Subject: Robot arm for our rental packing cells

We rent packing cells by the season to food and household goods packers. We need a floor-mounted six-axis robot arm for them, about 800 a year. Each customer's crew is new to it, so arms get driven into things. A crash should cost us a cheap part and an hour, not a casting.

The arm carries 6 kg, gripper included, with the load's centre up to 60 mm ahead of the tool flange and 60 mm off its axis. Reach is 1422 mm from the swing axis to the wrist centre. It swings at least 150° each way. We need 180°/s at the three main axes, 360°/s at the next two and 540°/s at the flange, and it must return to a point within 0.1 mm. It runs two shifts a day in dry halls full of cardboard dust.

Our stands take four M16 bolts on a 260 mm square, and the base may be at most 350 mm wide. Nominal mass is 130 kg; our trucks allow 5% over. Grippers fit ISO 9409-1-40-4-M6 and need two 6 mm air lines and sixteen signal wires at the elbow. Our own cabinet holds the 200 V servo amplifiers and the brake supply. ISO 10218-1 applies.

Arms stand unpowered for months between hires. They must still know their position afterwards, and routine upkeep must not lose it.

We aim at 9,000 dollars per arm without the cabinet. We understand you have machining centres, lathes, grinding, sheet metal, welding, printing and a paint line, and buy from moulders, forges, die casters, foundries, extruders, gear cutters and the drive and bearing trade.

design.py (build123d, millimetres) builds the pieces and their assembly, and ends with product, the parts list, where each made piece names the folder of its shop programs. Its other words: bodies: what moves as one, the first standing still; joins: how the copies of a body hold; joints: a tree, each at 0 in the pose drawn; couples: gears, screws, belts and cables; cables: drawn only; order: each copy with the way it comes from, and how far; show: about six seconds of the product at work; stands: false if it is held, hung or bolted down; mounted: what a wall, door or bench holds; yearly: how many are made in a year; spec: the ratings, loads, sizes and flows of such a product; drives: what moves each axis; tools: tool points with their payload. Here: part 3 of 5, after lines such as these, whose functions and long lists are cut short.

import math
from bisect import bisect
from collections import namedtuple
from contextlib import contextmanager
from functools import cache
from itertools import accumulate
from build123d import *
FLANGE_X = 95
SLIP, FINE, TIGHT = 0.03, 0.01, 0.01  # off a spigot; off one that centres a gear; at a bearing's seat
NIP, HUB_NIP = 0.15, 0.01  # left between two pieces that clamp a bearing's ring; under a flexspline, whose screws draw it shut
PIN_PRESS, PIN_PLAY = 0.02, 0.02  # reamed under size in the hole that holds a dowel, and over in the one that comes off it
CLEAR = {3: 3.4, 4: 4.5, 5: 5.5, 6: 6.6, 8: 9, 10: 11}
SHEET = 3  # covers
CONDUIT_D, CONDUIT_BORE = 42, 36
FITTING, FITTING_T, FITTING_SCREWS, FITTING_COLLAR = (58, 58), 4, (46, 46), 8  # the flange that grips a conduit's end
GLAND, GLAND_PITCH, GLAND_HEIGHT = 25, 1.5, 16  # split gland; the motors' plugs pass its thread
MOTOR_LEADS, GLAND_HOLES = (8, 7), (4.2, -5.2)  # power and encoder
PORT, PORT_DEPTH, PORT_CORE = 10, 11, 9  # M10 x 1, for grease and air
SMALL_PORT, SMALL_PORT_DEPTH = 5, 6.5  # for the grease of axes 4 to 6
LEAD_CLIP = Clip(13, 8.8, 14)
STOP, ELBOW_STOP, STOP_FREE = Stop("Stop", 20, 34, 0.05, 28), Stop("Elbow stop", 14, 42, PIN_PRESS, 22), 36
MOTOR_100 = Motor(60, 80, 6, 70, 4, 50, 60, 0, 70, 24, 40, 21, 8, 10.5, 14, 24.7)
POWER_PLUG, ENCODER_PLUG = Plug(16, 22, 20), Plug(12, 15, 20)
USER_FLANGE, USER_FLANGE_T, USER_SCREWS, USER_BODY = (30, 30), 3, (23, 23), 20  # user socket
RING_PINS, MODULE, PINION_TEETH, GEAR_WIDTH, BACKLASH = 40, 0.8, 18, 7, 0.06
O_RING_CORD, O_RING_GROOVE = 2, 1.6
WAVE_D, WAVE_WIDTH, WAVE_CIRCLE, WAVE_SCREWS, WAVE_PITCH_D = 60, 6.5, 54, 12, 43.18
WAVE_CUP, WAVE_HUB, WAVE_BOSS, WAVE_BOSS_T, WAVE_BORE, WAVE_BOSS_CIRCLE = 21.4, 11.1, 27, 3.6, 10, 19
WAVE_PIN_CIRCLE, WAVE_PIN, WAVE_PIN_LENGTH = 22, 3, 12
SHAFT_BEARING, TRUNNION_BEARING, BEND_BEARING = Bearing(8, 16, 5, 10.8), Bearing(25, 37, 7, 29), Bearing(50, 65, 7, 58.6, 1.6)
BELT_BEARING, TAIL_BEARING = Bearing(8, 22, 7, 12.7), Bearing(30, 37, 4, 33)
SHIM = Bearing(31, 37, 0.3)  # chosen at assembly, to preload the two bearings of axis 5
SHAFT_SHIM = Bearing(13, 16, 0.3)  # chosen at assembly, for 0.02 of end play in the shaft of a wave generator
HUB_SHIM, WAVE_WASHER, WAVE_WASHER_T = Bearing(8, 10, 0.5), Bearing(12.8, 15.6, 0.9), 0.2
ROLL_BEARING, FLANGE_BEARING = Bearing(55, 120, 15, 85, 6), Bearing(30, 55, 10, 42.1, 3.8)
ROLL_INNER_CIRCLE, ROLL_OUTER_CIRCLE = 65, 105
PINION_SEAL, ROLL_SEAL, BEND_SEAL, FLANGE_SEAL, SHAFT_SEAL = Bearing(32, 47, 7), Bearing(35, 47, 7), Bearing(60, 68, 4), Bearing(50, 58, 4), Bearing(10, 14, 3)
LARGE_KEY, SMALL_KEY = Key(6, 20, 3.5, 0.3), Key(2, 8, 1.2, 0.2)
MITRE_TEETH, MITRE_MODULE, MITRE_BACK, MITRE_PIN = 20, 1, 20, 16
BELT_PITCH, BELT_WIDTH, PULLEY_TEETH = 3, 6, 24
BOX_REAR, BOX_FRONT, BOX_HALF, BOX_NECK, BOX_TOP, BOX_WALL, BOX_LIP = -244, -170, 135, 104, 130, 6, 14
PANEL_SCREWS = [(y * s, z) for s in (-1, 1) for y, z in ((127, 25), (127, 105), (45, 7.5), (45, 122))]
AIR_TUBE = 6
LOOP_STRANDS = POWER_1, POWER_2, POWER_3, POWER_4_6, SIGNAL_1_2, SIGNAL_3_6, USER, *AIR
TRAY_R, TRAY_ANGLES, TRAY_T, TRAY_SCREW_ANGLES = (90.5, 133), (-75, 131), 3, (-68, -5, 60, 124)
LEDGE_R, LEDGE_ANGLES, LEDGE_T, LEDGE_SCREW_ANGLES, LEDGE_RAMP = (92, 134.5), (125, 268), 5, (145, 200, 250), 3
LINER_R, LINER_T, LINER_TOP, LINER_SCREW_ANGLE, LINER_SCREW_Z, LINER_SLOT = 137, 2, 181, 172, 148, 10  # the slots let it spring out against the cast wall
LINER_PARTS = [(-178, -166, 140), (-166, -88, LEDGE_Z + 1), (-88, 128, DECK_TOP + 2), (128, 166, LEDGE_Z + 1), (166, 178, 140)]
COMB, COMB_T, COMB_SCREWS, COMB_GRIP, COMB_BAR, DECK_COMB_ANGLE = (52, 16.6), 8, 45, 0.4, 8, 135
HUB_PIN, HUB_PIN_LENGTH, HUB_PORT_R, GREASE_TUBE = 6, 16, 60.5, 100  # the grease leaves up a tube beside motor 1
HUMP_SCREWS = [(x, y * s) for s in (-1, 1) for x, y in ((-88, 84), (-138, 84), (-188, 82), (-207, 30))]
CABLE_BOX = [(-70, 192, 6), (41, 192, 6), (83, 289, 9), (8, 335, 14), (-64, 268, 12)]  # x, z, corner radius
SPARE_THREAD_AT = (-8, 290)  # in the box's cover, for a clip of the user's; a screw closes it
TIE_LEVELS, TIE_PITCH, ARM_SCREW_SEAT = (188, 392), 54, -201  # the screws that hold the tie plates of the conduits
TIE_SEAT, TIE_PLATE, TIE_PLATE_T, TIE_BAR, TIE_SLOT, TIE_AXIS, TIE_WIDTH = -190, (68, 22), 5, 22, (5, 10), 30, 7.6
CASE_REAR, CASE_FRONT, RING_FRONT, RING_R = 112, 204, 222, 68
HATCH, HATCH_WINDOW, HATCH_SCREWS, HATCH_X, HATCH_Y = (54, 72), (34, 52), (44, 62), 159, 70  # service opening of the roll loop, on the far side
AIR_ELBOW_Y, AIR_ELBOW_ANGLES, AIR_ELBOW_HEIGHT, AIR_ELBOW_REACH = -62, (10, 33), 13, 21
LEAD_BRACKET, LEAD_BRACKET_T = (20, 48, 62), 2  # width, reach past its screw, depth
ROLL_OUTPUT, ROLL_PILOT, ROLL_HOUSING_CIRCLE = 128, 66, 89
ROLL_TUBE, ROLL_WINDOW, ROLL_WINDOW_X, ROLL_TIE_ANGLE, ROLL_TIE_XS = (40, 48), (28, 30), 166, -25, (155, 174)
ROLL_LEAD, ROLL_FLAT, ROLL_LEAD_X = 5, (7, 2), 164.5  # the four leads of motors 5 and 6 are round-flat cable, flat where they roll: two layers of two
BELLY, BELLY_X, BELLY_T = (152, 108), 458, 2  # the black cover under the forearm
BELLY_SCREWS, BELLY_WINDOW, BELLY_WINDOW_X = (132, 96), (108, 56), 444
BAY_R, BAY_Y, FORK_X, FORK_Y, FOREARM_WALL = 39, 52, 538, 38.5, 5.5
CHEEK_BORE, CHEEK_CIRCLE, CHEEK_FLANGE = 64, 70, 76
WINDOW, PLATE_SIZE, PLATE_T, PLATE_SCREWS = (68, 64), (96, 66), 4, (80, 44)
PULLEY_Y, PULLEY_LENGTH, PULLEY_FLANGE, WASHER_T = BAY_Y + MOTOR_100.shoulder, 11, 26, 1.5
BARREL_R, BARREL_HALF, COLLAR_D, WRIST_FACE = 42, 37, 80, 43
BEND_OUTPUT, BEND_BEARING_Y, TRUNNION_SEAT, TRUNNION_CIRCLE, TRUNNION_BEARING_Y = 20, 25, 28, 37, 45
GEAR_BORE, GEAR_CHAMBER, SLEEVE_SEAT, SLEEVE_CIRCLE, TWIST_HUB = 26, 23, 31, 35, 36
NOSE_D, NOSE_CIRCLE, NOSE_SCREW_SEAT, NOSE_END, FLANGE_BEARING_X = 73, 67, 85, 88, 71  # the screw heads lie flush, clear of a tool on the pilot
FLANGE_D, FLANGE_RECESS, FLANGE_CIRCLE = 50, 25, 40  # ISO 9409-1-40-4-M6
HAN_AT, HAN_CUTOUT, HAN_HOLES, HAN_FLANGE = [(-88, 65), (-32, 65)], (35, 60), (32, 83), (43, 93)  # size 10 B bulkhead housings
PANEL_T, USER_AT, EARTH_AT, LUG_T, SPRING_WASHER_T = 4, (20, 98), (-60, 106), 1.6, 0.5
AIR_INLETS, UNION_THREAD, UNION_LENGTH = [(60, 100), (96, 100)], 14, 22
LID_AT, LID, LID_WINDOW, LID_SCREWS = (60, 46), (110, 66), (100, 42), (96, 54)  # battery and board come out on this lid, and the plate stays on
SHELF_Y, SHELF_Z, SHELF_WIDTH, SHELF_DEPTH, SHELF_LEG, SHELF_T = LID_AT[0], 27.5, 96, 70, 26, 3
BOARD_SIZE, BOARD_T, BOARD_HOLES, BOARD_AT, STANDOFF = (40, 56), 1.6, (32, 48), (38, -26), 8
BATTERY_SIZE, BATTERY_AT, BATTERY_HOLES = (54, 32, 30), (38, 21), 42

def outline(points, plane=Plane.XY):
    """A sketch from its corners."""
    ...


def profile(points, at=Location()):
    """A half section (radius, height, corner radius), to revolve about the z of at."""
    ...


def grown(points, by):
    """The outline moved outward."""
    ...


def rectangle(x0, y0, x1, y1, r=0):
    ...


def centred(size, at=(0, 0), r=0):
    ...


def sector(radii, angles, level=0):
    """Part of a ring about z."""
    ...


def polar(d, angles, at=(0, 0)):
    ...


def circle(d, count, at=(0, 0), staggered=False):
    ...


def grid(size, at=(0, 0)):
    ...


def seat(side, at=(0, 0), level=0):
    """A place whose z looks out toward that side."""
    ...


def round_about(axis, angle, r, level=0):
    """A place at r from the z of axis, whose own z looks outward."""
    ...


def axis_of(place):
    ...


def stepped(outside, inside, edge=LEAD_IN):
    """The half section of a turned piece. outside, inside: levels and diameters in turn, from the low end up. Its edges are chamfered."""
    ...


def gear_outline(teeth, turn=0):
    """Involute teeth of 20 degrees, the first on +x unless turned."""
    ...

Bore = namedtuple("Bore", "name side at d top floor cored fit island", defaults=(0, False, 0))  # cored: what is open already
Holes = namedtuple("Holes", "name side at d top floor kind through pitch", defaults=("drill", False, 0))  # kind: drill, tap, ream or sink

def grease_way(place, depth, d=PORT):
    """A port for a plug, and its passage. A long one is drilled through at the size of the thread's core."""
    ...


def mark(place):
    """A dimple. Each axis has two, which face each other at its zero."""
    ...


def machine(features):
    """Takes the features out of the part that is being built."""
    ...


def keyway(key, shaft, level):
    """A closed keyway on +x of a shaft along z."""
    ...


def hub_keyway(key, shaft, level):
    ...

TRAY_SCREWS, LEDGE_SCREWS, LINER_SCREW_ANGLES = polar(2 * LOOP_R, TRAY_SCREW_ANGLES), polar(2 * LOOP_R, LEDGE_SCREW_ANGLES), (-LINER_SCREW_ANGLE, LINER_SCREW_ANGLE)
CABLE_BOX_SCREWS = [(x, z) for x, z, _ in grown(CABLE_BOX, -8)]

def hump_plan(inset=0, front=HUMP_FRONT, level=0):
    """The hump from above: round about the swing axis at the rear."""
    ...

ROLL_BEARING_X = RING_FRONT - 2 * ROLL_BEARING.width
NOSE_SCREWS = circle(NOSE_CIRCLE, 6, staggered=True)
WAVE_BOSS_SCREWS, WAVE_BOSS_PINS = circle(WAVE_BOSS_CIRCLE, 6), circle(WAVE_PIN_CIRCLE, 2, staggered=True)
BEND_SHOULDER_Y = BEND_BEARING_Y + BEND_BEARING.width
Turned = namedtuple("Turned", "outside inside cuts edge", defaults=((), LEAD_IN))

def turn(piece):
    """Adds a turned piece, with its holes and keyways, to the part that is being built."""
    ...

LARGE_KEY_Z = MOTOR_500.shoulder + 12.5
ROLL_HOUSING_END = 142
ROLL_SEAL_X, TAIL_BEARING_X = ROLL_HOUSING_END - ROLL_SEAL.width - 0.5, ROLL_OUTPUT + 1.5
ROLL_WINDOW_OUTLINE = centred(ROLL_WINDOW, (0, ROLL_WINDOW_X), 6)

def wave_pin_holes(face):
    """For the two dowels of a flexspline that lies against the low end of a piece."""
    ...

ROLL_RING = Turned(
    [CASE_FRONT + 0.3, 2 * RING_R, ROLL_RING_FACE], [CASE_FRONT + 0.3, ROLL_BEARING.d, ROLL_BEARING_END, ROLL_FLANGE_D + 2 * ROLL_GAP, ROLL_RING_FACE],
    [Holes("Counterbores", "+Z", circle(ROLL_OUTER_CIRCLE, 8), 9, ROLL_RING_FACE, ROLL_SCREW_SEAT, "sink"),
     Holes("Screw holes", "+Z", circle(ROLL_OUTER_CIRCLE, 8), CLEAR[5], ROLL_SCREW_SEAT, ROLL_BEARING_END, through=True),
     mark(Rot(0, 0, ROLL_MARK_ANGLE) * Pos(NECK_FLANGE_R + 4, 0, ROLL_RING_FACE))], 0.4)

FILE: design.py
def make_roll_ring():
    with BuildPart() as ring:
        turn(ROLL_RING)
    return ring.part


ROLL_SPLINE_X = ROLL_OUTPUT - WAVE_CUP
ROLL_MOTOR_X = ROLL_SPLINE_X - WAVE_HUB - MOTOR_100.shoulder
ROLL_HOUSING_X, ROLL_HOUSING_FLANGE = ROLL_MOTOR_X + 8, 8
SMALL_MOTOR_SCREWS, WAVE_SCREW_HOLES = circle(MOTOR_100.circle, 4, staggered=True), circle(WAVE_CIRCLE, WAVE_SCREWS)
ROLL_PORTS = [(round_about(Location(), 0, 39.5, ROLL_HOUSING_X + 6.5), 11),  # inlet before the wave generator, and outlet beside the cup
              (round_about(Location(), 105, 50, CASE_REAR - ROLL_HOUSING_FLANGE / 2) * Rot(4, 0, 0), 29)]
ROLL_HOUSING = Turned(  # its spigot is free in the elbow housing: the tail bearing, beside the flexspline, centres the circular spline on the shaft
    [ROLL_HOUSING_X, 79, CASE_REAR - ROLL_HOUSING_FLANGE, 100, CASE_REAR, ROLL_PILOT - 0.15, ROLL_HOUSING_END],
    [ROLL_HOUSING_X, WAVE_D, ROLL_SPLINE_X, 45, TAIL_BEARING_X, TAIL_BEARING.d + TIGHT, ROLL_SEAL_X, ROLL_SEAL.d, ROLL_HOUSING_END],
    [Holes("Motor threads", "-Z", SMALL_MOTOR_SCREWS, 4, ROLL_HOUSING_X, ROLL_HOUSING_X + 8, "tap"),
     Holes("Circular spline threads", "-Z", WAVE_SCREW_HOLES, 3, ROLL_SPLINE_X, ROLL_SPLINE_X + 7, "tap"),
     Holes("Flange holes", "+Z", circle(ROLL_HOUSING_CIRCLE, 4, staggered=True), CLEAR[5], CASE_REAR, CASE_REAR - ROLL_HOUSING_FLANGE, through=True),
     *(f for place, depth in ROLL_PORTS for f in grease_way(place, depth, SMALL_PORT))])


def make_roll_gear_housing():
    with BuildPart() as housing:
        turn(ROLL_HOUSING)
    return housing.part


ROLL_MOTOR_RING = Turned(
    [ROLL_MOTOR_X, 79, ROLL_HOUSING_X, WAVE_D - FINE, ROLL_HOUSING_X + 3], [ROLL_MOTOR_X, MOTOR_100.pilot, ROLL_MOTOR_X + 4, 22, ROLL_HOUSING_X + 3],
    [Holes("Screw holes", "-Z", SMALL_MOTOR_SCREWS, CLEAR[4], ROLL_MOTOR_X, ROLL_HOUSING_X, through=True)])


def make_roll_motor_ring():
    with BuildPart() as ring:
        turn(ROLL_MOTOR_RING)
    return ring.part


BEND_SPLINE_Y, BEND_FLANGE_Y = BEND_OUTPUT + WAVE_CUP, BAY_Y + 3
BEND_INPUT_Y, BEND_CAP_Y = BEND_SPLINE_Y + WAVE_WIDTH + HUB_SHIM.width, BEND_FLANGE_Y + 3  # the wave generator's hub looks into the cup
CHEEK_SCREWS = circle(CHEEK_CIRCLE, 6)
# The bend bearing's outer ring turns with the wrist, and is pressed into it. The inner ring stands with the fork: the journal slides into it, oiled, and the shim's preload holds it on the shoulder.
BEND_JOURNAL = BEND_BEARING.bore - FINE
BEND_HOUSING = Turned(
    [BEND_BEARING_Y, BEND_JOURNAL, BEND_SHOULDER_Y, 58, BEND_SHOULDER_Y + 0.3, BEND_SEAL.bore, BARREL_HALF + 0.5, CHEEK_BORE - 2 * SLIP, BAY_Y, CHEEK_FLANGE, BEND_FLANGE_Y],
    [BEND_BEARING_Y, 45, BEND_SPLINE_Y, WAVE_D, BEND_FLANGE_Y],
    [Holes("Circular spline threads", "+Z", WAVE_SCREW_HOLES, 3, BEND_SPLINE_Y, BEND_SHOULDER_Y, "tap", True),
     Holes("Flange holes", "+Z", CHEEK_SCREWS, CLEAR[3], BEND_FLANGE_Y, BAY_Y, through=True)], 0.3)


def make_bend_gear_housing():
    with BuildPart() as housing:
        turn(BEND_HOUSING)
    return housing.part


# A wave generator thrusts into its cup when driving and out of it when braking. So its shaft's two outer rings bear on opposite shoulders of the housing, one through a shim,
# and both inner rings are shut in against the shaft's collar: each bearing retains the other, and no seat's grip carries thrust.
# The cross shaft has only the mitre gear's thrust, which presses its fixed bearing home. Its other bearing slides against a wave washer.
FIXED_SEAT, SLIDING_SEAT = SHAFT_BEARING.d - TIGHT, SHAFT_BEARING.d + TIGHT
SHIMMED_DEPTH, SLIDING_DEPTH = SHAFT_BEARING.width + SHAFT_SHIM.width, SHAFT_BEARING.width + WAVE_WASHER.width
SEAL_SHOULDER, BELT_BEARING_Y = SHAFT_SEAL.d - 1, PULLEY_Y - BELT_BEARING.width
BEND_SEAL_Y, CROSS_SEAL_Y = BEND_INPUT_Y + SHIMMED_DEPTH + 1.6, PULLEY_Y - SLIDING_DEPTH - SHAFT_SEAL.width - 0.3
BEND_PILOT_Y, BEND_PORT = BEND_SPLINE_Y + WAVE_WIDTH + 3.6, Pos(20, 0, BEND_CAP_Y)  # grease inlet of reducer 5, in the belt bay
BEND_CAP = Turned(
    [BEND_INPUT_Y, 24, BEND_PILOT_Y, WAVE_D - FINE, BEND_FLANGE_Y, CHEEK_FLANGE, BEND_CAP_Y, 29, PULLEY_Y],
    [BEND_INPUT_Y, FIXED_SEAT, BEND_INPUT_Y + SHIMMED_DEPTH, SEAL_SHOULDER, BEND_SEAL_Y, SHAFT_SEAL.d, BELT_BEARING_Y - 0.5, BELT_BEARING.d - 3, BELT_BEARING_Y, BELT_BEARING.d - TIGHT, PULLEY_Y],
    [Holes("Flange holes", "+Z", CHEEK_SCREWS, CLEAR[3], BEND_CAP_Y, BEND_FLANGE_Y, through=True),
     Holes("Grease port", "+Z", [tuple(BEND_PORT.position)[:2]], SMALL_PORT, BEND_CAP_Y, BEND_PILOT_Y, "tap", True)], 0.3)


def make_bend_bearing_cap():
    with BuildPart() as cap:
        turn(BEND_CAP)
    return cap.part


HUB_SEAT_LENGTH, SHAFT_COLLAR = MOTOR_100.tip - MOTOR_100.shoulder, 10.5
SEAL_LAND = SHAFT_SEAL.bore - 0.08  # h11, ground from bright bar


def wrist_shaft(low, high, geared, collar, upper=SHAFT_BEARING):
    """A shaft with a collar between its two bearings, which lie from low to high. Its upper end is keyed; the lower one is keyed too, or pinned to a mitre gear."""
    d, width = SHAFT_BEARING.bore, SHAFT_BEARING.width
    start, end = low - HUB_SEAT_LENGTH, high + HUB_SEAT_LENGTH
    cuts = [keyway(SMALL_KEY, d, high + HUB_SEAT_LENGTH / 2), Holes("End thread", "+Z", [(0, 0)], 3, end, end - 8, "tap")]
    cuts += [Holes("Pin hole", "+X", [(0, MITRE_PIN)], 3, d / 2, -d / 2, through=True)] if geared else [keyway(SMALL_KEY, d, low - HUB_SEAT_LENGTH / 2), Holes("End thread", "-Z", [(0, 0)], 3, start, start + 8, "tap")]
    return Turned([start, d - 0.02, low, d + TIGHT / 2, low + width, collar, high - upper.width, d + TIGHT / 2, high, d - 0.02, end], [start, 0, end], cuts, 0.3)


BEND_SHAFT = wrist_shaft(BEND_INPUT_Y, PULLEY_Y, False, SEAL_LAND, BELT_BEARING)
CROSS_SHAFT, TWIST_SHAFT = wrist_shaft(MITRE_BACK, PULLEY_Y, True, SEAL_LAND), wrist_shaft(MITRE_BACK, TWIST_HUB, True, SHAFT_SEAL.bore)


def make_bend_shaft():
    with BuildPart() as shaft:
        turn(BEND_SHAFT)
    return shaft.part


def make_cross_shaft():
    with BuildPart() as shaft:
        turn(CROSS_SHAFT)
    return shaft.part


def make_twist_shaft():
    with BuildPart() as shaft:
        turn(TWIST_SHAFT)
    return shaft.part


TRUNNION_FLANGE, TRUNNION_SCREWS = TRUNNION_SEAT + 6, circle(TRUNNION_CIRCLE, 4, staggered=True)
TRUNNION = Turned(
    [MITRE_BACK, GEAR_BORE - SLIP, TRUNNION_SEAT, 46, TRUNNION_FLANGE, 28.5, TRUNNION_BEARING_Y, TRUNNION_BEARING.bore + TIGHT, BAY_Y, 24, PULLEY_Y],
    [MITRE_BACK, FIXED_SEAT, MITRE_BACK + SHAFT_BEARING.width, SEAL_SHOULDER, CROSS_SEAL_Y, SHAFT_SEAL.d, PULLEY_Y - SLIDING_DEPTH, SLIDING_SEAT, PULLEY_Y],
    [Holes("Flange holes", "-Z", TRUNNION_SCREWS, CLEAR[4], TRUNNION_SEAT, TRUNNION_FLANGE, through=True)], 0.3)


def make_trunnion():
    with BuildPart() as trunnion:
        turn(TRUNNION)
    return trunnion.part


CHEEK_PLATE = Turned(
    [TRUNNION_BEARING_Y - 1, CHEEK_BORE - 2 * SLIP, BAY_Y, CHEEK_FLANGE, BAY_Y + 4], [TRUNNION_BEARING_Y - 1, TRUNNION_BEARING.d - TIGHT, BAY_Y + SHIM.width, 33, BAY_Y + 4],
    [Holes("Flange holes", "+Z", CHEEK_SCREWS, CLEAR[3], BAY_Y + 4, BAY_Y, through=True)])


def make_cheek_plate():
    with BuildPart() as plate:
        turn(CHEEK_PLATE)
    return plate.part


SLEEVE_FLANGE, SLEEVE_SCREWS = SLEEVE_SEAT + 3, circle(SLEEVE_CIRCLE, 4, staggered=True)
BEARING_SLEEVE = Turned(
    [MITRE_BACK, GEAR_BORE - SLIP, SLEEVE_SEAT, 43, SLEEVE_FLANGE, 24, TWIST_HUB],
    [MITRE_BACK, FIXED_SEAT, MITRE_BACK + SHAFT_BEARING.width, SEAL_SHOULDER, TWIST_HUB - SHIMMED_DEPTH, FIXED_SEAT, TWIST_HUB],
    [Holes("Flange holes", "+Z", SLEEVE_SCREWS, CLEAR[3], SLEEVE_FLANGE, SLEEVE_SEAT, through=True)], 0.3)


def make_bearing_sleeve():
    with BuildPart() as sleeve:
        turn(BEARING_SLEEVE)
    return sleeve.part


TWIST_SPLINE_X = TWIST_HUB + WAVE_HUB
TWIST_OUTPUT, FLANGE_BEARING_END = TWIST_SPLINE_X + WAVE_CUP, FLANGE_BEARING_X + FLANGE_BEARING.width
NOSE_SPLIT, NOSE_MIDDLE = FLANGE_BEARING_END - 2, (WRIST_FACE + FLANGE_BEARING_END) / 2
TWIST_PORT = round_about(Location(), 240, NOSE_D / 2, NOSE_MIDDLE)  # grease outlet of reducer 6
TWIST_HOUSING = Turned(
    [WRIST_FACE, NOSE_D, NOSE_SPLIT], [WRIST_FACE, WAVE_D, TWIST_SPLINE_X, 46, FLANGE_BEARING_X, FLANGE_BEARING.d, NOSE_SPLIT],
    [Holes("Circular spline threads", "-Z", WAVE_SCREW_HOLES, 3, TWIST_SPLINE_X, TWIST_SPLINE_X + 7, "tap"),
     Holes("Screw holes", "-Z", NOSE_SCREWS, CLEAR[3], WRIST_FACE, NOSE_MIDDLE, through=True),
     Holes("Screw holes", "+Z", NOSE_SCREWS, CLEAR[3], NOSE_SPLIT, NOSE_MIDDLE, through=True), *grease_way(TWIST_PORT, 15, SMALL_PORT)])


def make_twist_housing():
    with BuildPart() as housing:
        turn(TWIST_HOUSING)
    return housing.part


FLANGE_SEAL_X = NOSE_END - FLANGE_SEAL.width - 0.5
SEAL_RING_X = NOSE_SPLIT + NIP  # it stands clear of the housing, and so clamps the bearing's outer ring
SEAL_RING = Turned(
    [SEAL_RING_X, NOSE_D, NOSE_SCREW_SEAT, NOSE_CIRCLE - 6, NOSE_END], [SEAL_RING_X, FLANGE_BEARING.d, FLANGE_BEARING_END, FLANGE_D + 1, FLANGE_SEAL_X, FLANGE_SEAL.d, NOSE_END],
    [Holes("Screw holes", "-Z", NOSE_SCREWS, CLEAR[3], SEAL_RING_X, NOSE_SCREW_SEAT, through=True), mark(Pos(NOSE_CIRCLE / 2, 0, NOSE_SCREW_SEAT))], 0.3)


def make_seal_ring():
    with BuildPart() as ring:
        turn(SEAL_RING)
    return ring.part


FLANGE_REAR = FLANGE_BEARING_X + HUB_NIP  # faced to the measured width of its bearing: the clamp ring seats on it, and the ring's lip springs on the inner ring
TOOL_FLANGE = Turned(
    [TWIST_OUTPUT - 2.5, WAVE_BORE - FINE, FLANGE_REAR, FLANGE_BEARING.bore + TIGHT, FLANGE_BEARING_END, 38, FLANGE_BEARING_END + 1, FLANGE_D, FLANGE_X],
    [TWIST_OUTPUT - 2.5, 0, FLANGE_X - 6, FLANGE_RECESS, FLANGE_X],
    [Holes("Tool threads", "+Z", circle(FLANGE_CIRCLE, 4, staggered=True), 6, FLANGE_X, FLANGE_X - 8, "tap"),
     Holes("Pin hole", "+Z", [(0, FLANGE_CIRCLE / 2)], 6, FLANGE_X, FLANGE_X - 7, "ream"),
     Holes("Flexspline threads", "-Z", WAVE_BOSS_SCREWS, 5, FLANGE_REAR, FLANGE_BEARING_X + 7.5, "tap"), wave_pin_holes(TWIST_OUTPUT)._replace(top=FLANGE_REAR),
     mark(Pos(FLANGE_D / 2 - 3.5, 0, FLANGE_X))], 0.3)


def make_tool_flange():
    with BuildPart() as flange:
        turn(TOOL_FLANGE)
    return flange.part


CLAMP_RING = Turned(
    [TWIST_OUTPUT, WAVE_BOSS, TWIST_OUTPUT + 1, 38, FLANGE_BEARING_X], [TWIST_OUTPUT, WAVE_BORE, FLANGE_BEARING_X],
    [Holes("Screw holes", "+Z", WAVE_BOSS_SCREWS, CLEAR[5], FLANGE_BEARING_X, TWIST_OUTPUT, through=True),
     Holes("Dowel holes", "+Z", WAVE_BOSS_PINS, WAVE_PIN + PIN_PLAY, FLANGE_BEARING_X, TWIST_OUTPUT, "ream", True)], 0.1)


def make_clamp_ring():
    with BuildPart() as ring:
        turn(CLAMP_RING)
    return ring.part


PULLEY_PITCH_R, BELT_CORD, PULLEY_TEETH_FROM = PULLEY_TEETH * BELT_PITCH / (2 * math.pi), 0.38, 2
PULLEY_R, GROOVE_WIDTH, GROOVE_DEPTH = PULLEY_PITCH_R - BELT_CORD, 2.05, 1.3  # HTD 3M
PULLEY = Turned([0, SHAFT_COLLAR, 0.5, PULLEY_FLANGE, PULLEY_TEETH_FROM, 2 * PULLEY_R, PULLEY_LENGTH], [0, SHAFT_BEARING.bore, PULLEY_LENGTH], edge=0.3)


def make_pulley():
    with BuildPart() as pulley:
        turn(PULLEY)
        with BuildSketch(Plane.XY.offset(PULLEY_TEETH_FROM)):
            with PolarLocations(PULLEY_R - GROOVE_DEPTH + GROOVE_WIDTH, PULLEY_TEETH):
                SlotOverall(2 * GROOVE_WIDTH, GROOVE_WIDTH)
        extrude(amount=PULLEY_LENGTH, mode=Mode.SUBTRACT)
        extrude(hub_keyway(SMALL_KEY, SHAFT_BEARING.bore, 0), PULLEY_LENGTH, mode=Mode.SUBTRACT)
    return pulley.part


STOP_PIN, ELBOW_STOP_PIN = (Turned([-size.socket, size.d + size.press, STOP_FREE], [-size.socket, 0, STOP_FREE], edge=1) for size in (STOP, ELBOW_STOP))


def make_stop_pin():
    with BuildPart() as pin:
        turn(STOP_PIN)
    return pin.part


def make_elbow_stop_pin():
    with BuildPart() as pin:
        turn(ELBOW_STOP_PIN)
    return pin.part


# ---------------------------------------------------------------- sheet pieces
def holes_through(name, at, d, thickness, kind="drill"):
    return Holes(name, "+Z", at, d, thickness, 0, kind, True)


SHELF_SCREWS = [(SHELF_Y + y, SHELF_Z + 17) for y in (-40, 40)]
HAN_SCREWS = [p for at in HAN_AT for p in grid(HAN_HOLES, at)]
CONNECTOR_PLATE_CUTS = [
    holes_through("Screw holes", PANEL_SCREWS, CLEAR[5], PANEL_T), holes_through("Threads", [*HAN_SCREWS, EARTH_AT, *grid(LID_SCREWS, LID_AT)], 4, PANEL_T, "tap"),
    holes_through("User socket threads", grid(USER_SCREWS, USER_AT), 3, PANEL_T, "tap"), holes_through("User socket hole", [USER_AT], USER_BODY + 0.5, PANEL_T),
    holes_through("Air inlet holes", AIR_INLETS, UNION_THREAD + 0.5, PANEL_T)]


def make_connector_plate():
    with BuildPart() as plate:
        extrude(outline(rectangle(1 - BOX_HALF, 1, BOX_HALF - 1, BOX_TOP - 1, 5)), PANEL_T)
        for size, at in (*((HAN_CUTOUT, at) for at in HAN_AT), (LID_WINDOW, LID_AT)):
            extrude(outline(centred(size, at, 3)), PANEL_T, mode=Mode.SUBTRACT)
        machine(CONNECTOR_PLATE_CUTS)
    return plate.part


LID_TAPS = [holes_through("Shelf threads", SHELF_SCREWS, 3, SHEET, "tap")]


def make_battery_lid():
    with BuildPart() as lid:
        extrude(outline(centred(LID, LID_AT, 5)), SHEET)
        machine([holes_through("Screw holes", grid(LID_SCREWS, LID_AT), CLEAR[4], SHEET), *LID_TAPS])
    return lid.part


SINK_D = 9.4  # the head of an ISO 10642 M4 lies 0.2 below the strands


def countersink(points, thickness):
    with Locations(*((*at, thickness) for at in points)):
        CounterSinkHole(CLEAR[4] / 2, SINK_D / 2, counter_sink_angle=90)


def make_loop_tray():
    with BuildPart() as tray:
        extrude(sector(TRAY_R, TRAY_ANGLES), TRAY_T, dir=(0, 0, 1))
        countersink(TRAY_SCREWS, TRAY_T)
    return tray.part


def make_loop_ledge():
    with BuildPart() as ledge:
        extrude(sector(LEDGE_R, LEDGE_ANGLES), LEDGE_T, dir=(0, 0, 1))
        chamfer(ledge.edges().group_by(Axis.Z)[-1].filter_by(GeomType.LINE), LEDGE_RAMP)
        countersink(LEDGE_SCREWS, LEDGE_T)
    return ledge.part


def make_loop_liner():
    with BuildPart() as liner:
        for *angles, low in LINER_PARTS:
            extrude(sector((LINER_R - LINER_T, LINER_R), angles, low), LINER_TOP - low, dir=(0, 0, 1))
        with BuildSketch(*(Plane(round_about(Location(), angle, LINER_R, LINER_SCREW_Z)) for angle in LINER_SCREW_ANGLES)):
            SlotOverall(LINER_SLOT, CLEAR[4])
        extrude(amount=-2 * LINER_T, mode=Mode.SUBTRACT)
    return liner.part


def comb_holes(height):
    return [Holes("Screw holes", "+Y", [(x, COMB_T / 2) for x, _ in circle(COMB_SCREWS, 2)], CLEAR[3], height, 0, through=True)]


def comb_outline():
    """A notch for each strand, less deep than the strand is thick: the outer layer's on one edge and the inner layer's on the other."""
    with BuildSketch() as comb:
        Rectangle(*COMB, align=(Align.CENTER, Align.MIN))
        for strand in LOOP_STRANDS:
            with Locations((strand.track, strand.layer * COMB[1])):
                SlotOverall(2 * (strand.d - COMB_GRIP), strand.d, rotation=90, mode=Mode.SUBTRACT)
    return comb.sketch


def make_harness_comb():
    with BuildPart() as comb:
        extrude(comb_outline(), COMB_T)
        machine(comb_holes(COMB[1]))
    return comb.part


def make_comb_bar():
    with BuildPart() as bar:
        extrude(outline(rectangle(-COMB[0] / 2, 0, COMB[0] / 2, COMB_BAR)), COMB_T)
        machine(comb_holes(COMB_BAR))
    return bar.part


def make_head_top_cover():
    with BuildPart() as cover:
        extrude(hump_plan(), SHEET)
        machine([holes_through("Screw holes", HUMP_SCREWS, CLEAR[5], SHEET)])
    return cover.part


BOX_COVER_TAPS = [holes_through("Spare thread", [SPARE_THREAD_AT], 5, SHEET, "tap")]


def make_head_side_cover():
    with BuildPart() as cover:
        extrude(outline(CABLE_BOX), SHEET)
        machine([holes_through("Screw holes", CABLE_BOX_SCREWS, CLEAR[5], SHEET), *BOX_COVER_TAPS])
    return cover.part


HATCH_CLIP_AT = (ROLL_LEAD_X - HATCH_X, 0)
HATCH_TAPS = [holes_through("Thread of the clip", [(HATCH_CLIP_AT[0] - LEAD_CLIP.reach, 0)], 5, SHEET, "tap")]


def make_roll_hatch():
    with BuildPart() as hatch:
        extrude(outline(centred(HATCH, r=6)), SHEET)
        machine([holes_through("Screw holes", grid(HATCH_SCREWS), CLEAR[4], SHEET), *HATCH_TAPS])
    return hatch.part


def make_bottom_cover():
    with BuildPart() as cover:
        extrude(outline(centred(BELLY, r=8)), BELLY_T)
        machine([holes_through("Screw holes", grid(BELLY_SCREWS), CLEAR[4], BELLY_T)])
    return cover.part


MOTOR_PLATE_CUTS = [holes_through("Motor threads", SMALL_MOTOR_SCREWS, 4, PLATE_T, "tap")]


def make_motor_plate():
    with BuildPart() as plate:
        with BuildSketch():
            RectangleRounded(*PLATE_SIZE, 5)
            Circle(MOTOR_100.pilot / 2 + 0.15, mode=Mode.SUBTRACT)
            with Locations(*grid(PLATE_SCREWS)):  # slots to tension the belt
                SlotCenterToCenter(3, CLEAR[4], mode=Mode.SUBTRACT)
        extrude(amount=PLATE_T)
        machine(MOTOR_PLATE_CUTS)
    return plate.part


TIE_PLATE_CUTS = [holes_through("Threads", [(-TIE_PITCH / 2, 0), (TIE_PITCH / 2, 0)], 5, TIE_PLATE_T, "tap")]


def make_tie_plate():
    with BuildPart() as plate:
        with BuildSketch():
            RectangleRounded(*TIE_PLATE, 4)
            with GridLocations(TIE_BAR + TIE_SLOT[0], 0, 2, 1):
                RectangleRounded(*TIE_SLOT, 1, mode=Mode.SUBTRACT)
        extrude(amount=TIE_PLATE_T)
        machine(TIE_PLATE_CUTS)
    return plate.part


def end_washer(d):
    with BuildPart() as washer:
        with BuildSketch():
            Circle(d / 2)
            Circle(CLEAR[3] / 2, mode=Mode.SUBTRACT)
        extrude(amount=WASHER_T)
    return washer.part


def make_pulley_flange():
    return end_washer(PULLEY_FLANGE)


def make_generator_washer():
    return end_washer(14)


def angle_section(long, short, t):
    """An angle of sheet, bent to a radius of its thickness: one leg along x, one up z, with its heel at the origin."""
    return [(0, 0, 2 * t), (long, 0), (long, t), (t, t, t), (t, short), (0, short)]


BOARD_SCREWS, BATTERY_SCREWS = grid(BOARD_HOLES[::-1], BOARD_AT), polar(BATTERY_HOLES, (-90, 90), BATTERY_AT)
SHELF_TAPS = [holes_through("Threads", [*BOARD_SCREWS, *BATTERY_SCREWS], 3, SHELF_T, "tap")]
SHELF_LEG_HOLES = [(y - SHELF_Y, z - SHELF_Z) for y, z in SHELF_SCREWS]


def make_battery_shelf():
    with BuildPart() as shelf:
        extrude(outline(angle_section(SHELF_DEPTH, SHELF_LEG, SHELF_T), Plane.XZ), SHELF_WIDTH / 2, both=True)
        machine([*SHELF_TAPS, Holes("Screw holes", "+X", SHELF_LEG_HOLES, CLEAR[3], SHELF_T, 0, through=True)])
    return shelf.part


LEAD_BRACKET_LENGTH, TIE_HOLE, TIE_HOLE_AT = LEAD_BRACKET[1] + 7, 8, LEAD_BRACKET[2] - 10


def make_lead_bracket():
    with BuildPart() as bracket:
        extrude(outline(angle_section(LEAD_BRACKET_LENGTH, LEAD_BRACKET[2], LEAD_BRACKET_T), Plane.XZ), LEAD_BRACKET[0] / 2, both=True)
        machine([holes_through("Screw hole", [(LEAD_BRACKET[1], 0)], CLEAR[6], LEAD_BRACKET_T), Holes("Hole for the cable tie", "+X", [(0, TIE_HOLE_AT)], TIE_HOLE, LEAD_BRACKET_T, 0, through=True)])
    return bracket.part


def make_battery_board():
    with BuildPart() as board:
        with BuildSketch():
            Rectangle(*BOARD_SIZE)
            with Locations(*grid(BOARD_HOLES)):
                Circle(1.6, mode=Mode.SUBTRACT)
        extrude(amount=BOARD_T)
    return board.part


# ---------------------------------------------------------------- servo motors: z = 0 is the flange, and the shaft points up
def motor_frame(motor, low, high):
    """The finned frame between two levels."""
    with BuildPart() as frame:
        with BuildSketch(Plane.XY.offset(low)):
            Circle(motor.frame / 2)
            if motor.fins:
                with PolarLocations(motor.frame / 2, motor.fins, 180 / motor.fins):
                    Rectangle(12, 6, mode=Mode.SUBTRACT)
        extrude(amount=high - low)
    return frame.part


def rotor_core(motor, gap=0):
    """The magnets' half section, with the air gap round it."""
    low, high, r = motor.brake - motor.length + motor.plate - gap, -motor.plate - 6 + gap, motor.frame / 4 + 5 * gap
    return [(0, low), (r, low), (r, high), (0, high)]


def socket_places(motor):
    """The power socket on the brake and the encoder socket on the cap, both toward -x."""
    return seat("-X", (0, motor.brake / 2 - motor.length), -motor.frame / 2 - 8), seat("-X", (0, -motor.length - motor.cap_length / 2), -motor.cap / 2 - 8)


def add_socket(place, plug):
    revolve(profile([(0, -16), (plug.d / 2 + 1, -16), (plug.d / 2 + 1, 0), (0, 0)], place), axis_of(place))
    revolve(profile([(0, -7), (plug.thread / 2, -7), (plug.thread / 2, 0), (0, 0)], place), axis_of(place), mode=Mode.SUBTRACT)


def make_stator(motor):
    with BuildPart() as stator:
        with BuildSketch():
            Rectangle(motor.flange, motor.flange)
            Circle(motor.clip / 2, mode=Mode.INTERSECT)
            with Locations(*circle(motor.circle, 4, staggered=True)):
                Circle(CLEAR[motor.screw] / 2, mode=Mode.SUBTRACT)
        extrude(amount=-motor.plate)
        revolve(profile(stepped([0, motor.pilot - FINE, 3], [0, 0, 3])), Axis.Z)
        add(motor_frame(motor, motor.brake - motor.length, -motor.plate))
        revolve(profile(rotor_core(motor, 0.1)), Axis.Z, mode=Mode.SUBTRACT)
        Hole(motor.collar / 2 + 0.04)
    return stator.part


def make_brake(motor):
    with BuildPart() as brake:
        add(motor_frame(motor, -motor.length, motor.brake - motor.length))
        Hole(motor.collar / 2 + 0.04)
        if motor.fins:
            add_socket(socket_places(motor)[0], POWER_PLUG)
    return brake.part


def make_encoder(motor):
    end = -motor.length - motor.cap_length
    with BuildPart() as encoder:
        revolve(profile([(0, end), (motor.cap / 2 - 2, end, 6), (motor.cap / 2, -motor.length), (motor.collar / 2 + 1, -motor.length), (motor.collar / 2 + 1, -motor.length - 8), (0, -motor.length - 8)]), Axis.Z)
        if motor.fins:
            add_socket(socket_places(motor)[1], ENCODER_PLUG)
    return encoder.part


def motor_key(motor):
    """The key, its level and the thread in the shaft's end."""
    return (LARGE_KEY, LARGE_KEY_Z, 5, 16) if motor.fins else (SMALL_KEY, motor.shoulder + HUB_SEAT_LENGTH / 2, 3, 8)


def make_rotor(motor):
    key, level, screw, depth = motor_key(motor)
    with BuildPart() as rotor:
        tail = -motor.length - 6
        turn(Turned([tail, motor.collar, motor.shoulder, motor.shaft - 0.02, motor.tip], [tail, 0, motor.tip - depth, screw, motor.tip], [keyway(key, motor.shaft, level)], 0.3))
        revolve(profile(rotor_core(motor)), Axis.Z)
    return rotor.part


def make_motor_plug(size):  # its coupling ring and contacts are drawn as one threaded spigot
    with BuildPart() as plug:
        turn(Turned([-6, size.thread, 0, size.d, 12, size.d - 4, size.length], [-6, 0, size.length], edge=0.6))
    return plug.part


def make_coupler(size):  # its two halves are drawn as one
    half = size.length / 2
    with BuildPart() as coupler:
        turn(Turned([-half, size.d - 1.5, -4, size.d, 4, size.d - 1.5, half], [-half, 0, half], edge=0.3))
    return coupler.part

# ---------------------------------------------------------------- cycloidal reducers
CRANK_D, CRANK_COLLAR = 14, 18


def crank_radius(unit):
    return MODULE * (PINION_TEETH + unit.teeth) / 2


def crank_section(unit, gap=0):
    top, r = -unit.nose - 6 + gap, CRANK_D / 2 + gap
    return [(0, top), (r, top), (r, gap - unit.front - 4), (CRANK_COLLAR / 2 + gap, gap - unit.front - 4), (CRANK_COLLAR / 2 + gap, 4 - unit.back - gap), (r, 4 - unit.back - gap), (r, -unit.gear), (0, -unit.gear)]


def o_ring_level(unit):
    return -(unit.back + unit.tail) / 2


def make_cycloid_case(unit):
    spigot, groove = unit.spigot - FINE, o_ring_level(unit)
    with BuildPart() as case:
        turn(Turned([-unit.tail, spigot, groove - 1.4, unit.spigot - 2 * O_RING_GROOVE, groove + 1.4, spigot, -unit.back, unit.d, -unit.front, spigot, -unit.nose],
                    [-unit.tail, unit.carrier + 0.04, -unit.back, unit.carrier - 5.96, -unit.front, unit.carrier + 0.04, -unit.nose],
                    [Holes("Case holes", "+Z", circle(unit.circle, unit.count, staggered=unit.tapped), 6 if unit.tapped else CLEAR[6], -unit.front, -unit.back, through=True)], 0.3))
    return case.part


def make_cycloid_carrier(unit):
    d, end = unit.carrier - FINE, -unit.tail - 1
    with BuildPart() as carrier:
        turn(Turned([end, d, -unit.back - 0.03, d - 6, 0.03 - unit.front, d, 0], [end, 22, 0],
                    [Holes("Output threads", "+Z", polar(unit.carrier_circle, unit.carrier_angles), 10, 0, -18),
                     Holes("Grease ways through the crank bearings", "+Z", polar(2 * crank_radius(unit), unit.cranks), 10, 0, -unit.nose - 6)], 0.3))
        with PolarLocations(crank_radius(unit), len(unit.cranks), unit.cranks[0]):
            add(Solid.revolve(profile(crank_section(unit, 0.03)), 360, Axis.Z), mode=Mode.SUBTRACT)
    return carrier.part


def make_crank_gear(unit):
    with BuildPart() as crank:
        revolve(profile(crank_section(unit)), Axis.Z)
        extrude(Pos(0, 0, -unit.gear - GEAR_WIDTH) * gear_outline(unit.teeth, 180 + 180 / unit.teeth), GEAR_WIDTH)
    return crank.part


# ---------------------------------------------------------------- strain-wave sets
def make_circular_spline():
    with BuildPart() as ring:
        turn(Turned([0, WAVE_D - FINE, WAVE_WIDTH], [0, 1.002 * WAVE_PITCH_D, WAVE_WIDTH], [holes_through("Screw holes", WAVE_SCREW_HOLES, CLEAR[3], WAVE_WIDTH)], 0.3))
    return ring.part


def make_flexspline():
    r, t, low, b = 0.4965 * WAVE_PITCH_D, 0.52, -WAVE_CUP, WAVE_BOSS / 2
    with BuildPart() as cup:
        revolve(profile([(WAVE_BORE / 2, low), (b, low), (b, low + t / 2), (r - 4 * t, low + t / 2), (r - t / 2, low + 4 * t), (r - t / 2, -t), (r, 0), (r, WAVE_WIDTH), (r - 1.5 * t, WAVE_WIDTH),
                         (r - 1.5 * t, low + 4.5 * t), (r - 4.5 * t, low + 1.5 * t), (b, low + 1.5 * t), (b, low + WAVE_BOSS_T), (WAVE_BORE / 2, low + WAVE_BOSS_T)]), Axis.Z)
        machine([Holes("Screw holes", "+Z", WAVE_BOSS_SCREWS, CLEAR[5], low + WAVE_BOSS_T, low), Holes("Dowel holes", "+Z", WAVE_BOSS_PINS, WAVE_PIN + PIN_PLAY, low + WAVE_BOSS_T, low)])
    return cup.part


def make_wave_generator():  # its bearing, its plug and its Oldham hub are drawn as one
    with BuildPart() as plug:
        turn(Turned([0, 0.95 * WAVE_PITCH_D, WAVE_WIDTH - 0.3, 18.8, WAVE_HUB - 1, SHAFT_COLLAR, WAVE_HUB], [0, SHAFT_BEARING.bore, WAVE_HUB], edge=0.2))
        revolve(profile(rectangle(0.38 * WAVE_PITCH_D, WAVE_WIDTH / 2, 0.44 * WAVE_PITCH_D, WAVE_WIDTH)), Axis.Z, mode=Mode.SUBTRACT)  # between the races
        extrude(hub_keyway(SMALL_KEY, SHAFT_BEARING.bore, 0), WAVE_HUB, mode=Mode.SUBTRACT)
    return plug.part


# ---------------------------------------------------------------- other standard parts
def race(size, way):
    """The side of a ring that faces the other one: way is 1 on the outer ring. The row of rollers or balls is drawn as a ridge on the inner ring"""
    r, h, middle, play = size.track / 2, 0.707 * size.roller, size.width / 2, 0.25 if size.roller > 2 else 0.1
    flank = r + play * (way > 0)
    ridge = [(r + way * play, middle - h), *([(r, middle - h)] if way < 0 else []), (flank + h, middle), *([(r, middle + h)] if way < 0 else []), (r + way * play, middle + h)]
    return [(r + way * play, 0), *(ridge if h else []), (r + way * play, size.width)]


def bearing_ring(size, way):
    r, edge = (size.d if way > 0 else size.bore) / 2, size.width / 20
    revolve(profile([*race(size, way), (r - way * edge, size.width), (r, size.width - edge), (r, edge), (r - way * edge, 0)]), Axis.Z)


def make_outer_ring(size):
    with BuildPart() as ring:
        bearing_ring(size, 1)
        if size is ROLL_BEARING:
            with Locations(*((*at, size.width) for at in circle(ROLL_OUTER_CIRCLE, 8))):
                CounterBoreHole(CLEAR[5] / 2, 9.5 / 2, 5.4)
    return ring.part


def make_inner_ring(size):
    with BuildPart() as ring:
        bearing_ring(size, -1)
        if size is ROLL_BEARING:
            machine([holes_through("Threads", circle(ROLL_INNER_CIRCLE, 8), 5, size.width)])
    return ring.part


def make_lip_seal(size):
    r, outer, w = size.bore / 2, size.d / 2, size.width
    wall = (outer - r) / 4
    with BuildPart() as seal:
        revolve(profile([(outer, 0), (outer, w), (r + wall / 2, w), (r, w / 3), (r, w / 5), (r + 1.5 * wall, w / 5), (r + 1.5 * wall, w - wall), (outer - wall, w - wall), (outer - wall, 0)]), Axis.Z)
    return seal.part


def make_o_ring(unit):
    with BuildPart() as ring:
        Torus(unit.spigot / 2 - O_RING_GROOVE + O_RING_CORD / 2, O_RING_CORD / 2)
    return ring.part


def make_gland():
    """Its body and its insert come apart, and close round two leads that have their plugs on."""
    with BuildPart() as gland:
        turn(Turned([-8, GLAND, 0, GLAND + 3, GLAND_HEIGHT], [-8, 0, GLAND_HEIGHT], edge=1))
        extrude(outline(polar(GLAND + 9, range(0, 360, 60))), 5)
        machine([Holes("Way of a lead", "+Z", [(x, 0)], d, GLAND_HEIGHT, -8) for x, d in zip(GLAND_HOLES, MOTOR_LEADS)])
    return gland.part


def make_conduit_flange():
    """Its two halves close on the conduit. The ribs that grip the corrugations are left out"""
    top = FITTING_T + FITTING_COLLAR
    with BuildPart() as flange:
        extrude(outline(centred(FITTING, r=6)), FITTING_T)
        turn(Turned([0, CONDUIT_D + 7, top], [0, 0, top], edge=1))
        machine([Bore("Grip", "+Z", (0, 0), CONDUIT_D, top, 2), Holes("Way of the cables", "+Z", [(0, 0)], CONDUIT_BORE - 1, 2, 0), holes_through("Screw holes", grid(FITTING_SCREWS), CLEAR[4], FITTING_T)])
    return flange.part


def make_edge_strip():
    """It lines the cable window of the roll shaft, with a lip over each face of the wall."""
    bore, r = (d / 2 for d in ROLL_TUBE)
    with BuildPart() as wall:
        revolve(profile(rectangle(bore, ROLL_HOUSING_END, r, ROLL_BEARING_X)), Axis.Z)
        extrude(outline(ROLL_WINDOW_OUTLINE, Plane.XZ), r, mode=Mode.SUBTRACT)
    with BuildPart() as strip:
        revolve(profile(rectangle(bore - 1, ROLL_HOUSING_END, r + 1, ROLL_BEARING_X)), Axis.Z)
        extrude(outline(grown(ROLL_WINDOW_OUTLINE, 2), Plane.XZ), r + 2, mode=Mode.INTERSECT)
        extrude(outline(grown(ROLL_WINDOW_OUTLINE, -1.2), Plane.XZ), r + 2, mode=Mode.SUBTRACT)
        add(wall.part, mode=Mode.SUBTRACT)
    return strip.part


def make_stop_buffer(size):
    return flat_ring(size.d - 0.5, size.buffer, STOP_FREE - 2)


def make_harness_clip(size):
    """The bundle runs along y, and the screw is at +x. Band and lining are drawn as one"""
    with BuildPart() as clip:
        with Locations(seat("+Y", (0, size.height))):
            Cylinder(size.height, 14.4)
        extrude(outline([(0, -6, 0), (size.reach + 6, -6, 4.8), (size.reach + 6, 6, 4.8), (0, 6, 0)], Plane.XY.offset(0.01)), size.legs - 0.01)
        with Locations(seat("+Y", (0, size.height))):
            Hole(size.d / 2)
        machine([holes_through("Screw hole", [(size.reach, 0)], 5.3, size.legs)])
    return clip.part


def make_lead_tie():
    """It is drawn tight over the four leads, through two holes in the roll shaft."""
    low, high = ROLL_TUBE[0] / 2 - 0.05, ROLL_TUBE[1] / 2 + 2 * ROLL_FLAT[1]
    loop = rectangle(ROLL_TIE_XS[0] + 1, low, ROLL_TIE_XS[1] - 1, high)
    with BuildPart() as tie:
        extrude(outline([(x, z, 1) for x, z, _ in grown(loop, 1)], Plane.YZ), 1.25, both=True)
        with Locations((0, ROLL_TIE_XS[0] - 1.5, high - 1)):  # its head
            Box(4.7, 5, 4)
        extrude(outline(loop, Plane.YZ), 3, both=True, mode=Mode.SUBTRACT)
    return tie.part


def make_conduit_tie():
    """It is drawn tight round the conduit and the bar of its tie plate."""
    r, strap, side = CONDUIT_D / 2 + 0.5, 1.3, TIE_BAR / 2 + 0.1
    loop = [(-side, 0), (side, 0), (side, TIE_PLATE_T + 0.5), (r, TIE_AXIS - 13, 14), (r, TIE_AXIS + r + 1, r), (-r, TIE_AXIS + r + 1, r), (-r, TIE_AXIS - 13, 14), (-side, TIE_PLATE_T + 0.5)]
    with BuildPart() as tie:
        extrude(outline(grown(loop, strap), Plane.XZ), TIE_WIDTH / 2, both=True)
        with Locations((r + 3.2, 0, TIE_AXIS - 2)):  # its head
            Box(5.6, TIE_WIDTH + 4, 8)
        extrude(outline(loop, Plane.XZ), 7, both=True, mode=Mode.SUBTRACT)
    return tie.part


def make_earth_lug():
    """The wire leaves along +x."""
    with BuildPart() as lug:
        extrude(outline([(-4, -4, 4), (8, -4, 2), (8, 4, 2), (-4, 4, 4)]), LUG_T)
        with Locations(seat("+X", (0, 2.2), 10.5)):
            Cylinder(2.1, 7)
        Hole(2.15)
    return lug.part


def flat_ring(bore, d, t):
    with BuildPart() as ring:
        revolve(profile(rectangle(bore / 2, 0, d / 2, t)), Axis.Z)
    return ring.part


def make_spring_washer():  # DIN 137 M4, pressed flat
    return flat_ring(4.3, 9, SPRING_WASHER_T)


def make_shim():
    return flat_ring(SHIM.bore, SHIM.d - 0.1, SHIM.width)


def make_shaft_shim():
    return flat_ring(SHAFT_SHIM.bore, SHAFT_SHIM.d - 0.1, SHAFT_SHIM.width)


def make_hub_shim():
    return flat_ring(HUB_SHIM.bore + 0.06, HUB_SHIM.d, HUB_SHIM.width)


def make_wave_washer():
    """Three waves, at the height at which it works; it is twice as high when free."""
    wave = (WAVE_WASHER.width - WAVE_WASHER_T) / 2
    rims = [Edge.make_spline([(*p, wave + wave * math.cos(math.radians(30 * k))) for k, p in enumerate(circle(d, 36))], periodic=True) for d in WAVE_WASHER[:2]]
    with BuildPart() as washer:
        extrude(Face.make_surface_from_curves(*rims), WAVE_WASHER_T, dir=(0, 0, 1))
    return washer.part


def make_dowel(d, length):  # ISO 8734
    with BuildPart() as pin:
        Cylinder(d / 2, length, align=(Align.CENTER, Align.CENTER, Align.MIN))
        chamfer(pin.edges().filter_by(GeomType.CIRCLE), 0.1 * d)
    return pin.part


def make_key(key):
    with BuildPart() as part:
        with BuildSketch():
            SlotOverall(key.length, key.width)
        extrude(amount=key.width)
        chamfer(part.faces().filter_by(Axis.Z).edges(), key.edge)
    return part.part


def make_mitre_gear():
    """Straight teeth on a 45 degree cone, whose apex is the origin."""
    r, m, c, toe = MITRE_TEETH * MITRE_MODULE / 2, MITRE_MODULE, math.sqrt(0.5), 0.68
    back = lambda h, k=1: (k * (r + h * c), k * (r - h * c))
    flank = [(0.38 * m, -1.25 * m), (0.62 * m, -0.55 * m), (0.84 * m, 0), (1.05 * m, 0.5 * m), (1.38 * m, 1.1 * m)]
    gap = lambda k: Wire.make_polygon([(back(h, k)[0], k * t, back(h, k)[1]) for t, h in [*flank, *((-t, h) for t, h in flank[::-1])]])
    with BuildPart() as gear:
        revolve(profile([(SHAFT_BEARING.bore / 2, back(-1.8 * m, toe)[1]), back(-1.8 * m, toe), back(m, toe), back(m), back(-2 * m), (8, back(-2 * m)[1]), (8, MITRE_BACK - 0.6), (SHAFT_COLLAR / 2, MITRE_BACK - 0.6),
                         (SHAFT_COLLAR / 2, MITRE_BACK), (SHAFT_BEARING.bore / 2, MITRE_BACK)]), Axis.Z)
        with PolarLocations(0, MITRE_TEETH, 180 / MITRE_TEETH):
            add(Solid.make_loft([gap(toe - 0.05), gap(1.05)], ruled=True), mode=Mode.SUBTRACT)
        machine([Holes("Pin hole", "+X", [(0, MITRE_PIN)], 3, 8, -8, through=True)])
    return gear.part


def make_spring_pin():
    with BuildPart() as pin:
        revolve(profile([(0.9, -8), (1.3, -8), (1.5, -7.5), (1.5, 7.5), (1.3, 8), (0.9, 8)]), Axis.Z)
    return pin.part


def make_belt(teeth):
    """It lies round a pulley at the origin and an equal one along +x."""
    span, r = (teeth - PULLEY_TEETH) * BELT_PITCH / 2, PULLEY_PITCH_R

    def point(s, h):
        s, far = s % (span + math.pi * r), s % (2 * span + 2 * math.pi * r) >= span + math.pi * r
        x, y = (s, r + h) if s <= span else (span + (r + h) * math.sin((s - span) / r), (r + h) * math.cos((s - span) / r))
        return (span - x, -y) if far else (x, y)
    tooth = [(-0.9, 0), (-0.45, 1.1), (0.45, 1.1), (0.9, 0)]
    inside = Wire.make_polygon([point(k * BELT_PITCH + u, 0.03 - BELT_CORD - depth) for k in range(teeth) for u, depth in tooth])
    with BuildPart() as belt:
        extrude(Face(outline(rectangle(-r - 0.8, -r - 0.8, span + r + 0.8, r + 0.8, r + 0.8)).outer_wire(), [inside]), BELT_WIDTH / 2, both=True)
    return belt.part


def hexagon_socket(across, top, depth):
    extrude(outline(polar(across / math.cos(math.radians(30)), range(0, 360, 60)), Plane.XY.offset(top - depth)), depth, mode=Mode.SUBTRACT)


def make_cap_screw(d, length):  # ISO 4762
    head, across = {3: (5.5, 2.5), 4: (7, 3), 5: (8.5, 4), 6: (10, 5), 8: (13, 6), 10: (16, 8)}[d]
    with BuildPart() as screw:
        revolve(profile([(0, -length), (0.4 * d, -length), (d / 2, 0.1 * d - length), (d / 2, 0), (head / 2, 0), (head / 2, 0.9 * d), (head / 2 - 0.1 * d, d), (0, d)]), Axis.Z)
        hexagon_socket(across, d, 0.55 * d)
    return screw.part


def make_button_screw(d, length):  # ISO 7380
    head, across = {3: (5.7, 2), 4: (7.6, 2.5), 5: (9.5, 3)}[d]
    with BuildPart() as screw:
        revolve(profile([(0, -length), (0.4 * d, -length), (d / 2, 0.1 * d - length), (d / 2, 0), (head / 2, 0), (head / 2, 0.1 * d), (0.75 * d, 0.38 * d), (0.42 * d, 0.55 * d), (0, 0.55 * d)]), Axis.Z)
        hexagon_socket(across, 0.55 * d, 0.33 * d)
    return screw.part


def make_sunk_screw(d, length):  # ISO 10642
    with BuildPart() as screw:
        revolve(profile([(0, -length), (0.4 * d, -length), (d / 2, 0.1 * d - length), (d / 2, -0.62 * d), (1.12 * d, 0), (0, 0)]), Axis.Z)
        hexagon_socket(2.5, 0, 0.44 * d)
    return screw.part


def make_screw_plug():  # DIN 908 M10 x 1
    with BuildPart() as plug:
        turn(Turned([-6, PORT, 0, 14, 3], [-6, 0, 3]))
        hexagon_socket(5, 3, 5)
    return plug.part


def make_taper_plug():  # DIN 906 M10 x 1, drawn without its taper
    with BuildPart() as plug:
        turn(Turned([-8, PORT, 0], [-8, 0, 0], edge=0.6))
        hexagon_socket(5, 0, 4)
    return plug.part


def make_grease_plug():
    with BuildPart() as plug:
        turn(Turned([-5, SMALL_PORT, 0], [-5, 0, 0]))
        hexagon_socket(2.5, 0, 2)
    return plug.part


def make_grease_tube():
    with BuildPart() as tube:
        extrude(outline(polar(15, range(0, 360, 60))), GREASE_TUBE)
        turn(Turned([-8, PORT, 0], [-8, 0, 0], [Holes("Bore", "+Z", [(0, 0)], 5, GREASE_TUBE, -8), Holes("Thread", "+Z", [(0, 0)], PORT, GREASE_TUBE, GREASE_TUBE - 9)]))
    return tube.part


def make_air_union():
    with BuildPart() as union:
        turn(Turned([-UNION_LENGTH, 10, 2 - UNION_LENGTH, UNION_THREAD, 0, 12.8, 10.5, 10, 13], [-UNION_LENGTH, AIR_TUBE + 0.2, -5.5, 4.5, -3.5, AIR_TUBE + 0.2, 13]))
        extrude(Face(Wire.make_polygon(polar(19.6, range(0, 360, 60))), [Wire.make_circle(6)]), 6)
    return union.part


def make_air_elbow():
    """The tube goes in from +x. Stud, body and collar are drawn as one"""
    tube = seat("+X", (0, AIR_ELBOW_HEIGHT))
    with BuildPart() as elbow:
        extrude(outline(polar(9.2, range(0, 360, 60))), 4)
        revolve(profile(stepped([-4, 5, 4, 12, AIR_ELBOW_HEIGHT], [-4, 0, AIR_ELBOW_HEIGHT])), Axis.Z)
        revolve(profile([(0, -6.4), (6.4, -6.4, 4), (6.4, AIR_ELBOW_REACH - 2.5), (5, AIR_ELBOW_REACH - 2.5), (5, AIR_ELBOW_REACH), (0, AIR_ELBOW_REACH)], tube), axis_of(tube))
        machine([Holes("Tube bore", "+X", [(0, AIR_ELBOW_HEIGHT)], AIR_TUBE + 0.2, AIR_ELBOW_REACH, -2), Holes("Orifice", "-Z", [(0, 0)], 2.5, -4, AIR_ELBOW_HEIGHT)])
    return elbow.part


def make_user_socket():
    """Its gasket is drawn as one with its flange"""
    with BuildPart() as socket:
        extrude(outline(centred(USER_FLANGE, r=3)), USER_FLANGE_T)
        turn(Turned([-10, USER_BODY, 0, 25, 16], [-10, 0, 8, 20, 16], [holes_through("Screw holes", grid(USER_SCREWS), CLEAR[3], USER_FLANGE_T)]))
    return socket.part


def thin_nut(r, across, height):
    with BuildPart() as nut:
        revolve(profile([(r + 0.2, 0), (0.58 * across, 0), (0.58 * across, height - 1.3), (0.49 * across, height), (r + 0.2, height), (r, height - 0.2), (r, 0.2)]), Axis.Z)
        with BuildSketch():
            RegularPolygon(across / 2, 6, major_radius=False)
        extrude(amount=height, mode=Mode.INTERSECT)
    return nut.part


def make_union_nut():
    return thin_nut(UNION_THREAD / 2, 17, 4)


def make_socket_cap():
    with BuildPart() as cap:
        revolve(profile([(12.5, 5), (18, 5, 2), (19, 24, 13), (0, 25), (0, 16), (12.5, 16)]), Axis.Z)
    return cap.part


def make_heavy_connector(pins):
    """A size 10 B bulkhead housing with its lever pivots. The power side has pins and the encoder side sockets, so neither takes the other's cable."""
    with BuildPart() as housing:
        extrude(outline(centred(HAN_FLANGE, r=4)), 4)
        extrude(outline(centred((HAN_FLANGE[0], 73), r=6)), 27)
        extrude(outline(centred((HAN_CUTOUT[0] - 1, HAN_CUTOUT[1] - 1), r=3)), -16)
        extrude(outline(centred((34, 62), r=3), Plane.XY.offset(12)), 15, mode=Mode.SUBTRACT)
        if not pins:
            extrude(outline(centred((30, 52), r=2), Plane.XY.offset(12)), 10)
        with Locations((0, 0, 17)), GridLocations(4.8, 7, 6, 7):
            Cylinder(0.8, 10, mode=Mode.ADD if pins else Mode.SUBTRACT)
        with Locations(*(seat("+X", (y, 16)) for y in (-22, 22))):
            with Locations((0, 0, -HAN_FLANGE[0] / 2), (0, 0, HAN_FLANGE[0] / 2)):
                Cylinder(3, 7)
        machine([holes_through("Screw holes", grid(HAN_HOLES), CLEAR[4], 4)])
    return housing.part


def make_battery():
    with BuildPart() as pack:
        extrude(outline(centred(BATTERY_SIZE[:2], r=7)), BATTERY_SIZE[2])
        extrude(outline(centred((10, BATTERY_HOLES + 7), r=3)), 2)
        machine([holes_through("Screw holes", polar(BATTERY_HOLES, (-90, 90)), CLEAR[3], 2)])
    return pack.part


def make_standoff():
    with BuildPart() as standoff:
        extrude(outline(polar(6.3, range(0, 360, 60))), STANDOFF)
        turn(Turned([-4, 3, 0], [-4, 0, 0], [Holes("Thread", "+Z", [(0, 0)], 3, STANDOFF, STANDOFF - 6)], 0.2))
    return standoff.part


# ---------------------------------------------------------------- what is put where, and in which order
PLACES, BODIES, JOINS, ORDER, SCREWS = {}, {"base": []}, [], [[]], {}
BLUE, COUPLERS = "#2088e0 paint", ("Power coupler", "Encoder coupler")


def copies(piece, link, places):
    """Names the next copies of a piece, and gives them to a body."""
    places, known = places if isinstance(places, list) else [places], PLACES.setdefault(piece, [])
    names = [f"{piece}-{len(known) + k + 1}" for k in range(len(places))]
    known += places
    BODIES.setdefault(link, []).extend(names)
    return names


def put(side, travel, *names):
    """A step of assembly: the copies come down the z of side, or up it if travel is negative."""
    ORDER[-1].append({"put": [n for some in names for n in some], "from": list(Plane(side).z_dir * math.copysign(1, travel)), "travel": abs(travel)})
    return names[0]


def fit(piece, link, places, travel):
    return put(places[0] if isinstance(places, list) else places, travel, copies(piece, link, places))


def detour(*moves):
    """The last step takes several straight moves, each (place, travel), counted from the copies' place outward."""
    ORDER[-1][-1] = {"put": ORDER[-1][-1]["put"], "path": [list(Plane(side).z_dir * travel) for side, travel in moves]}
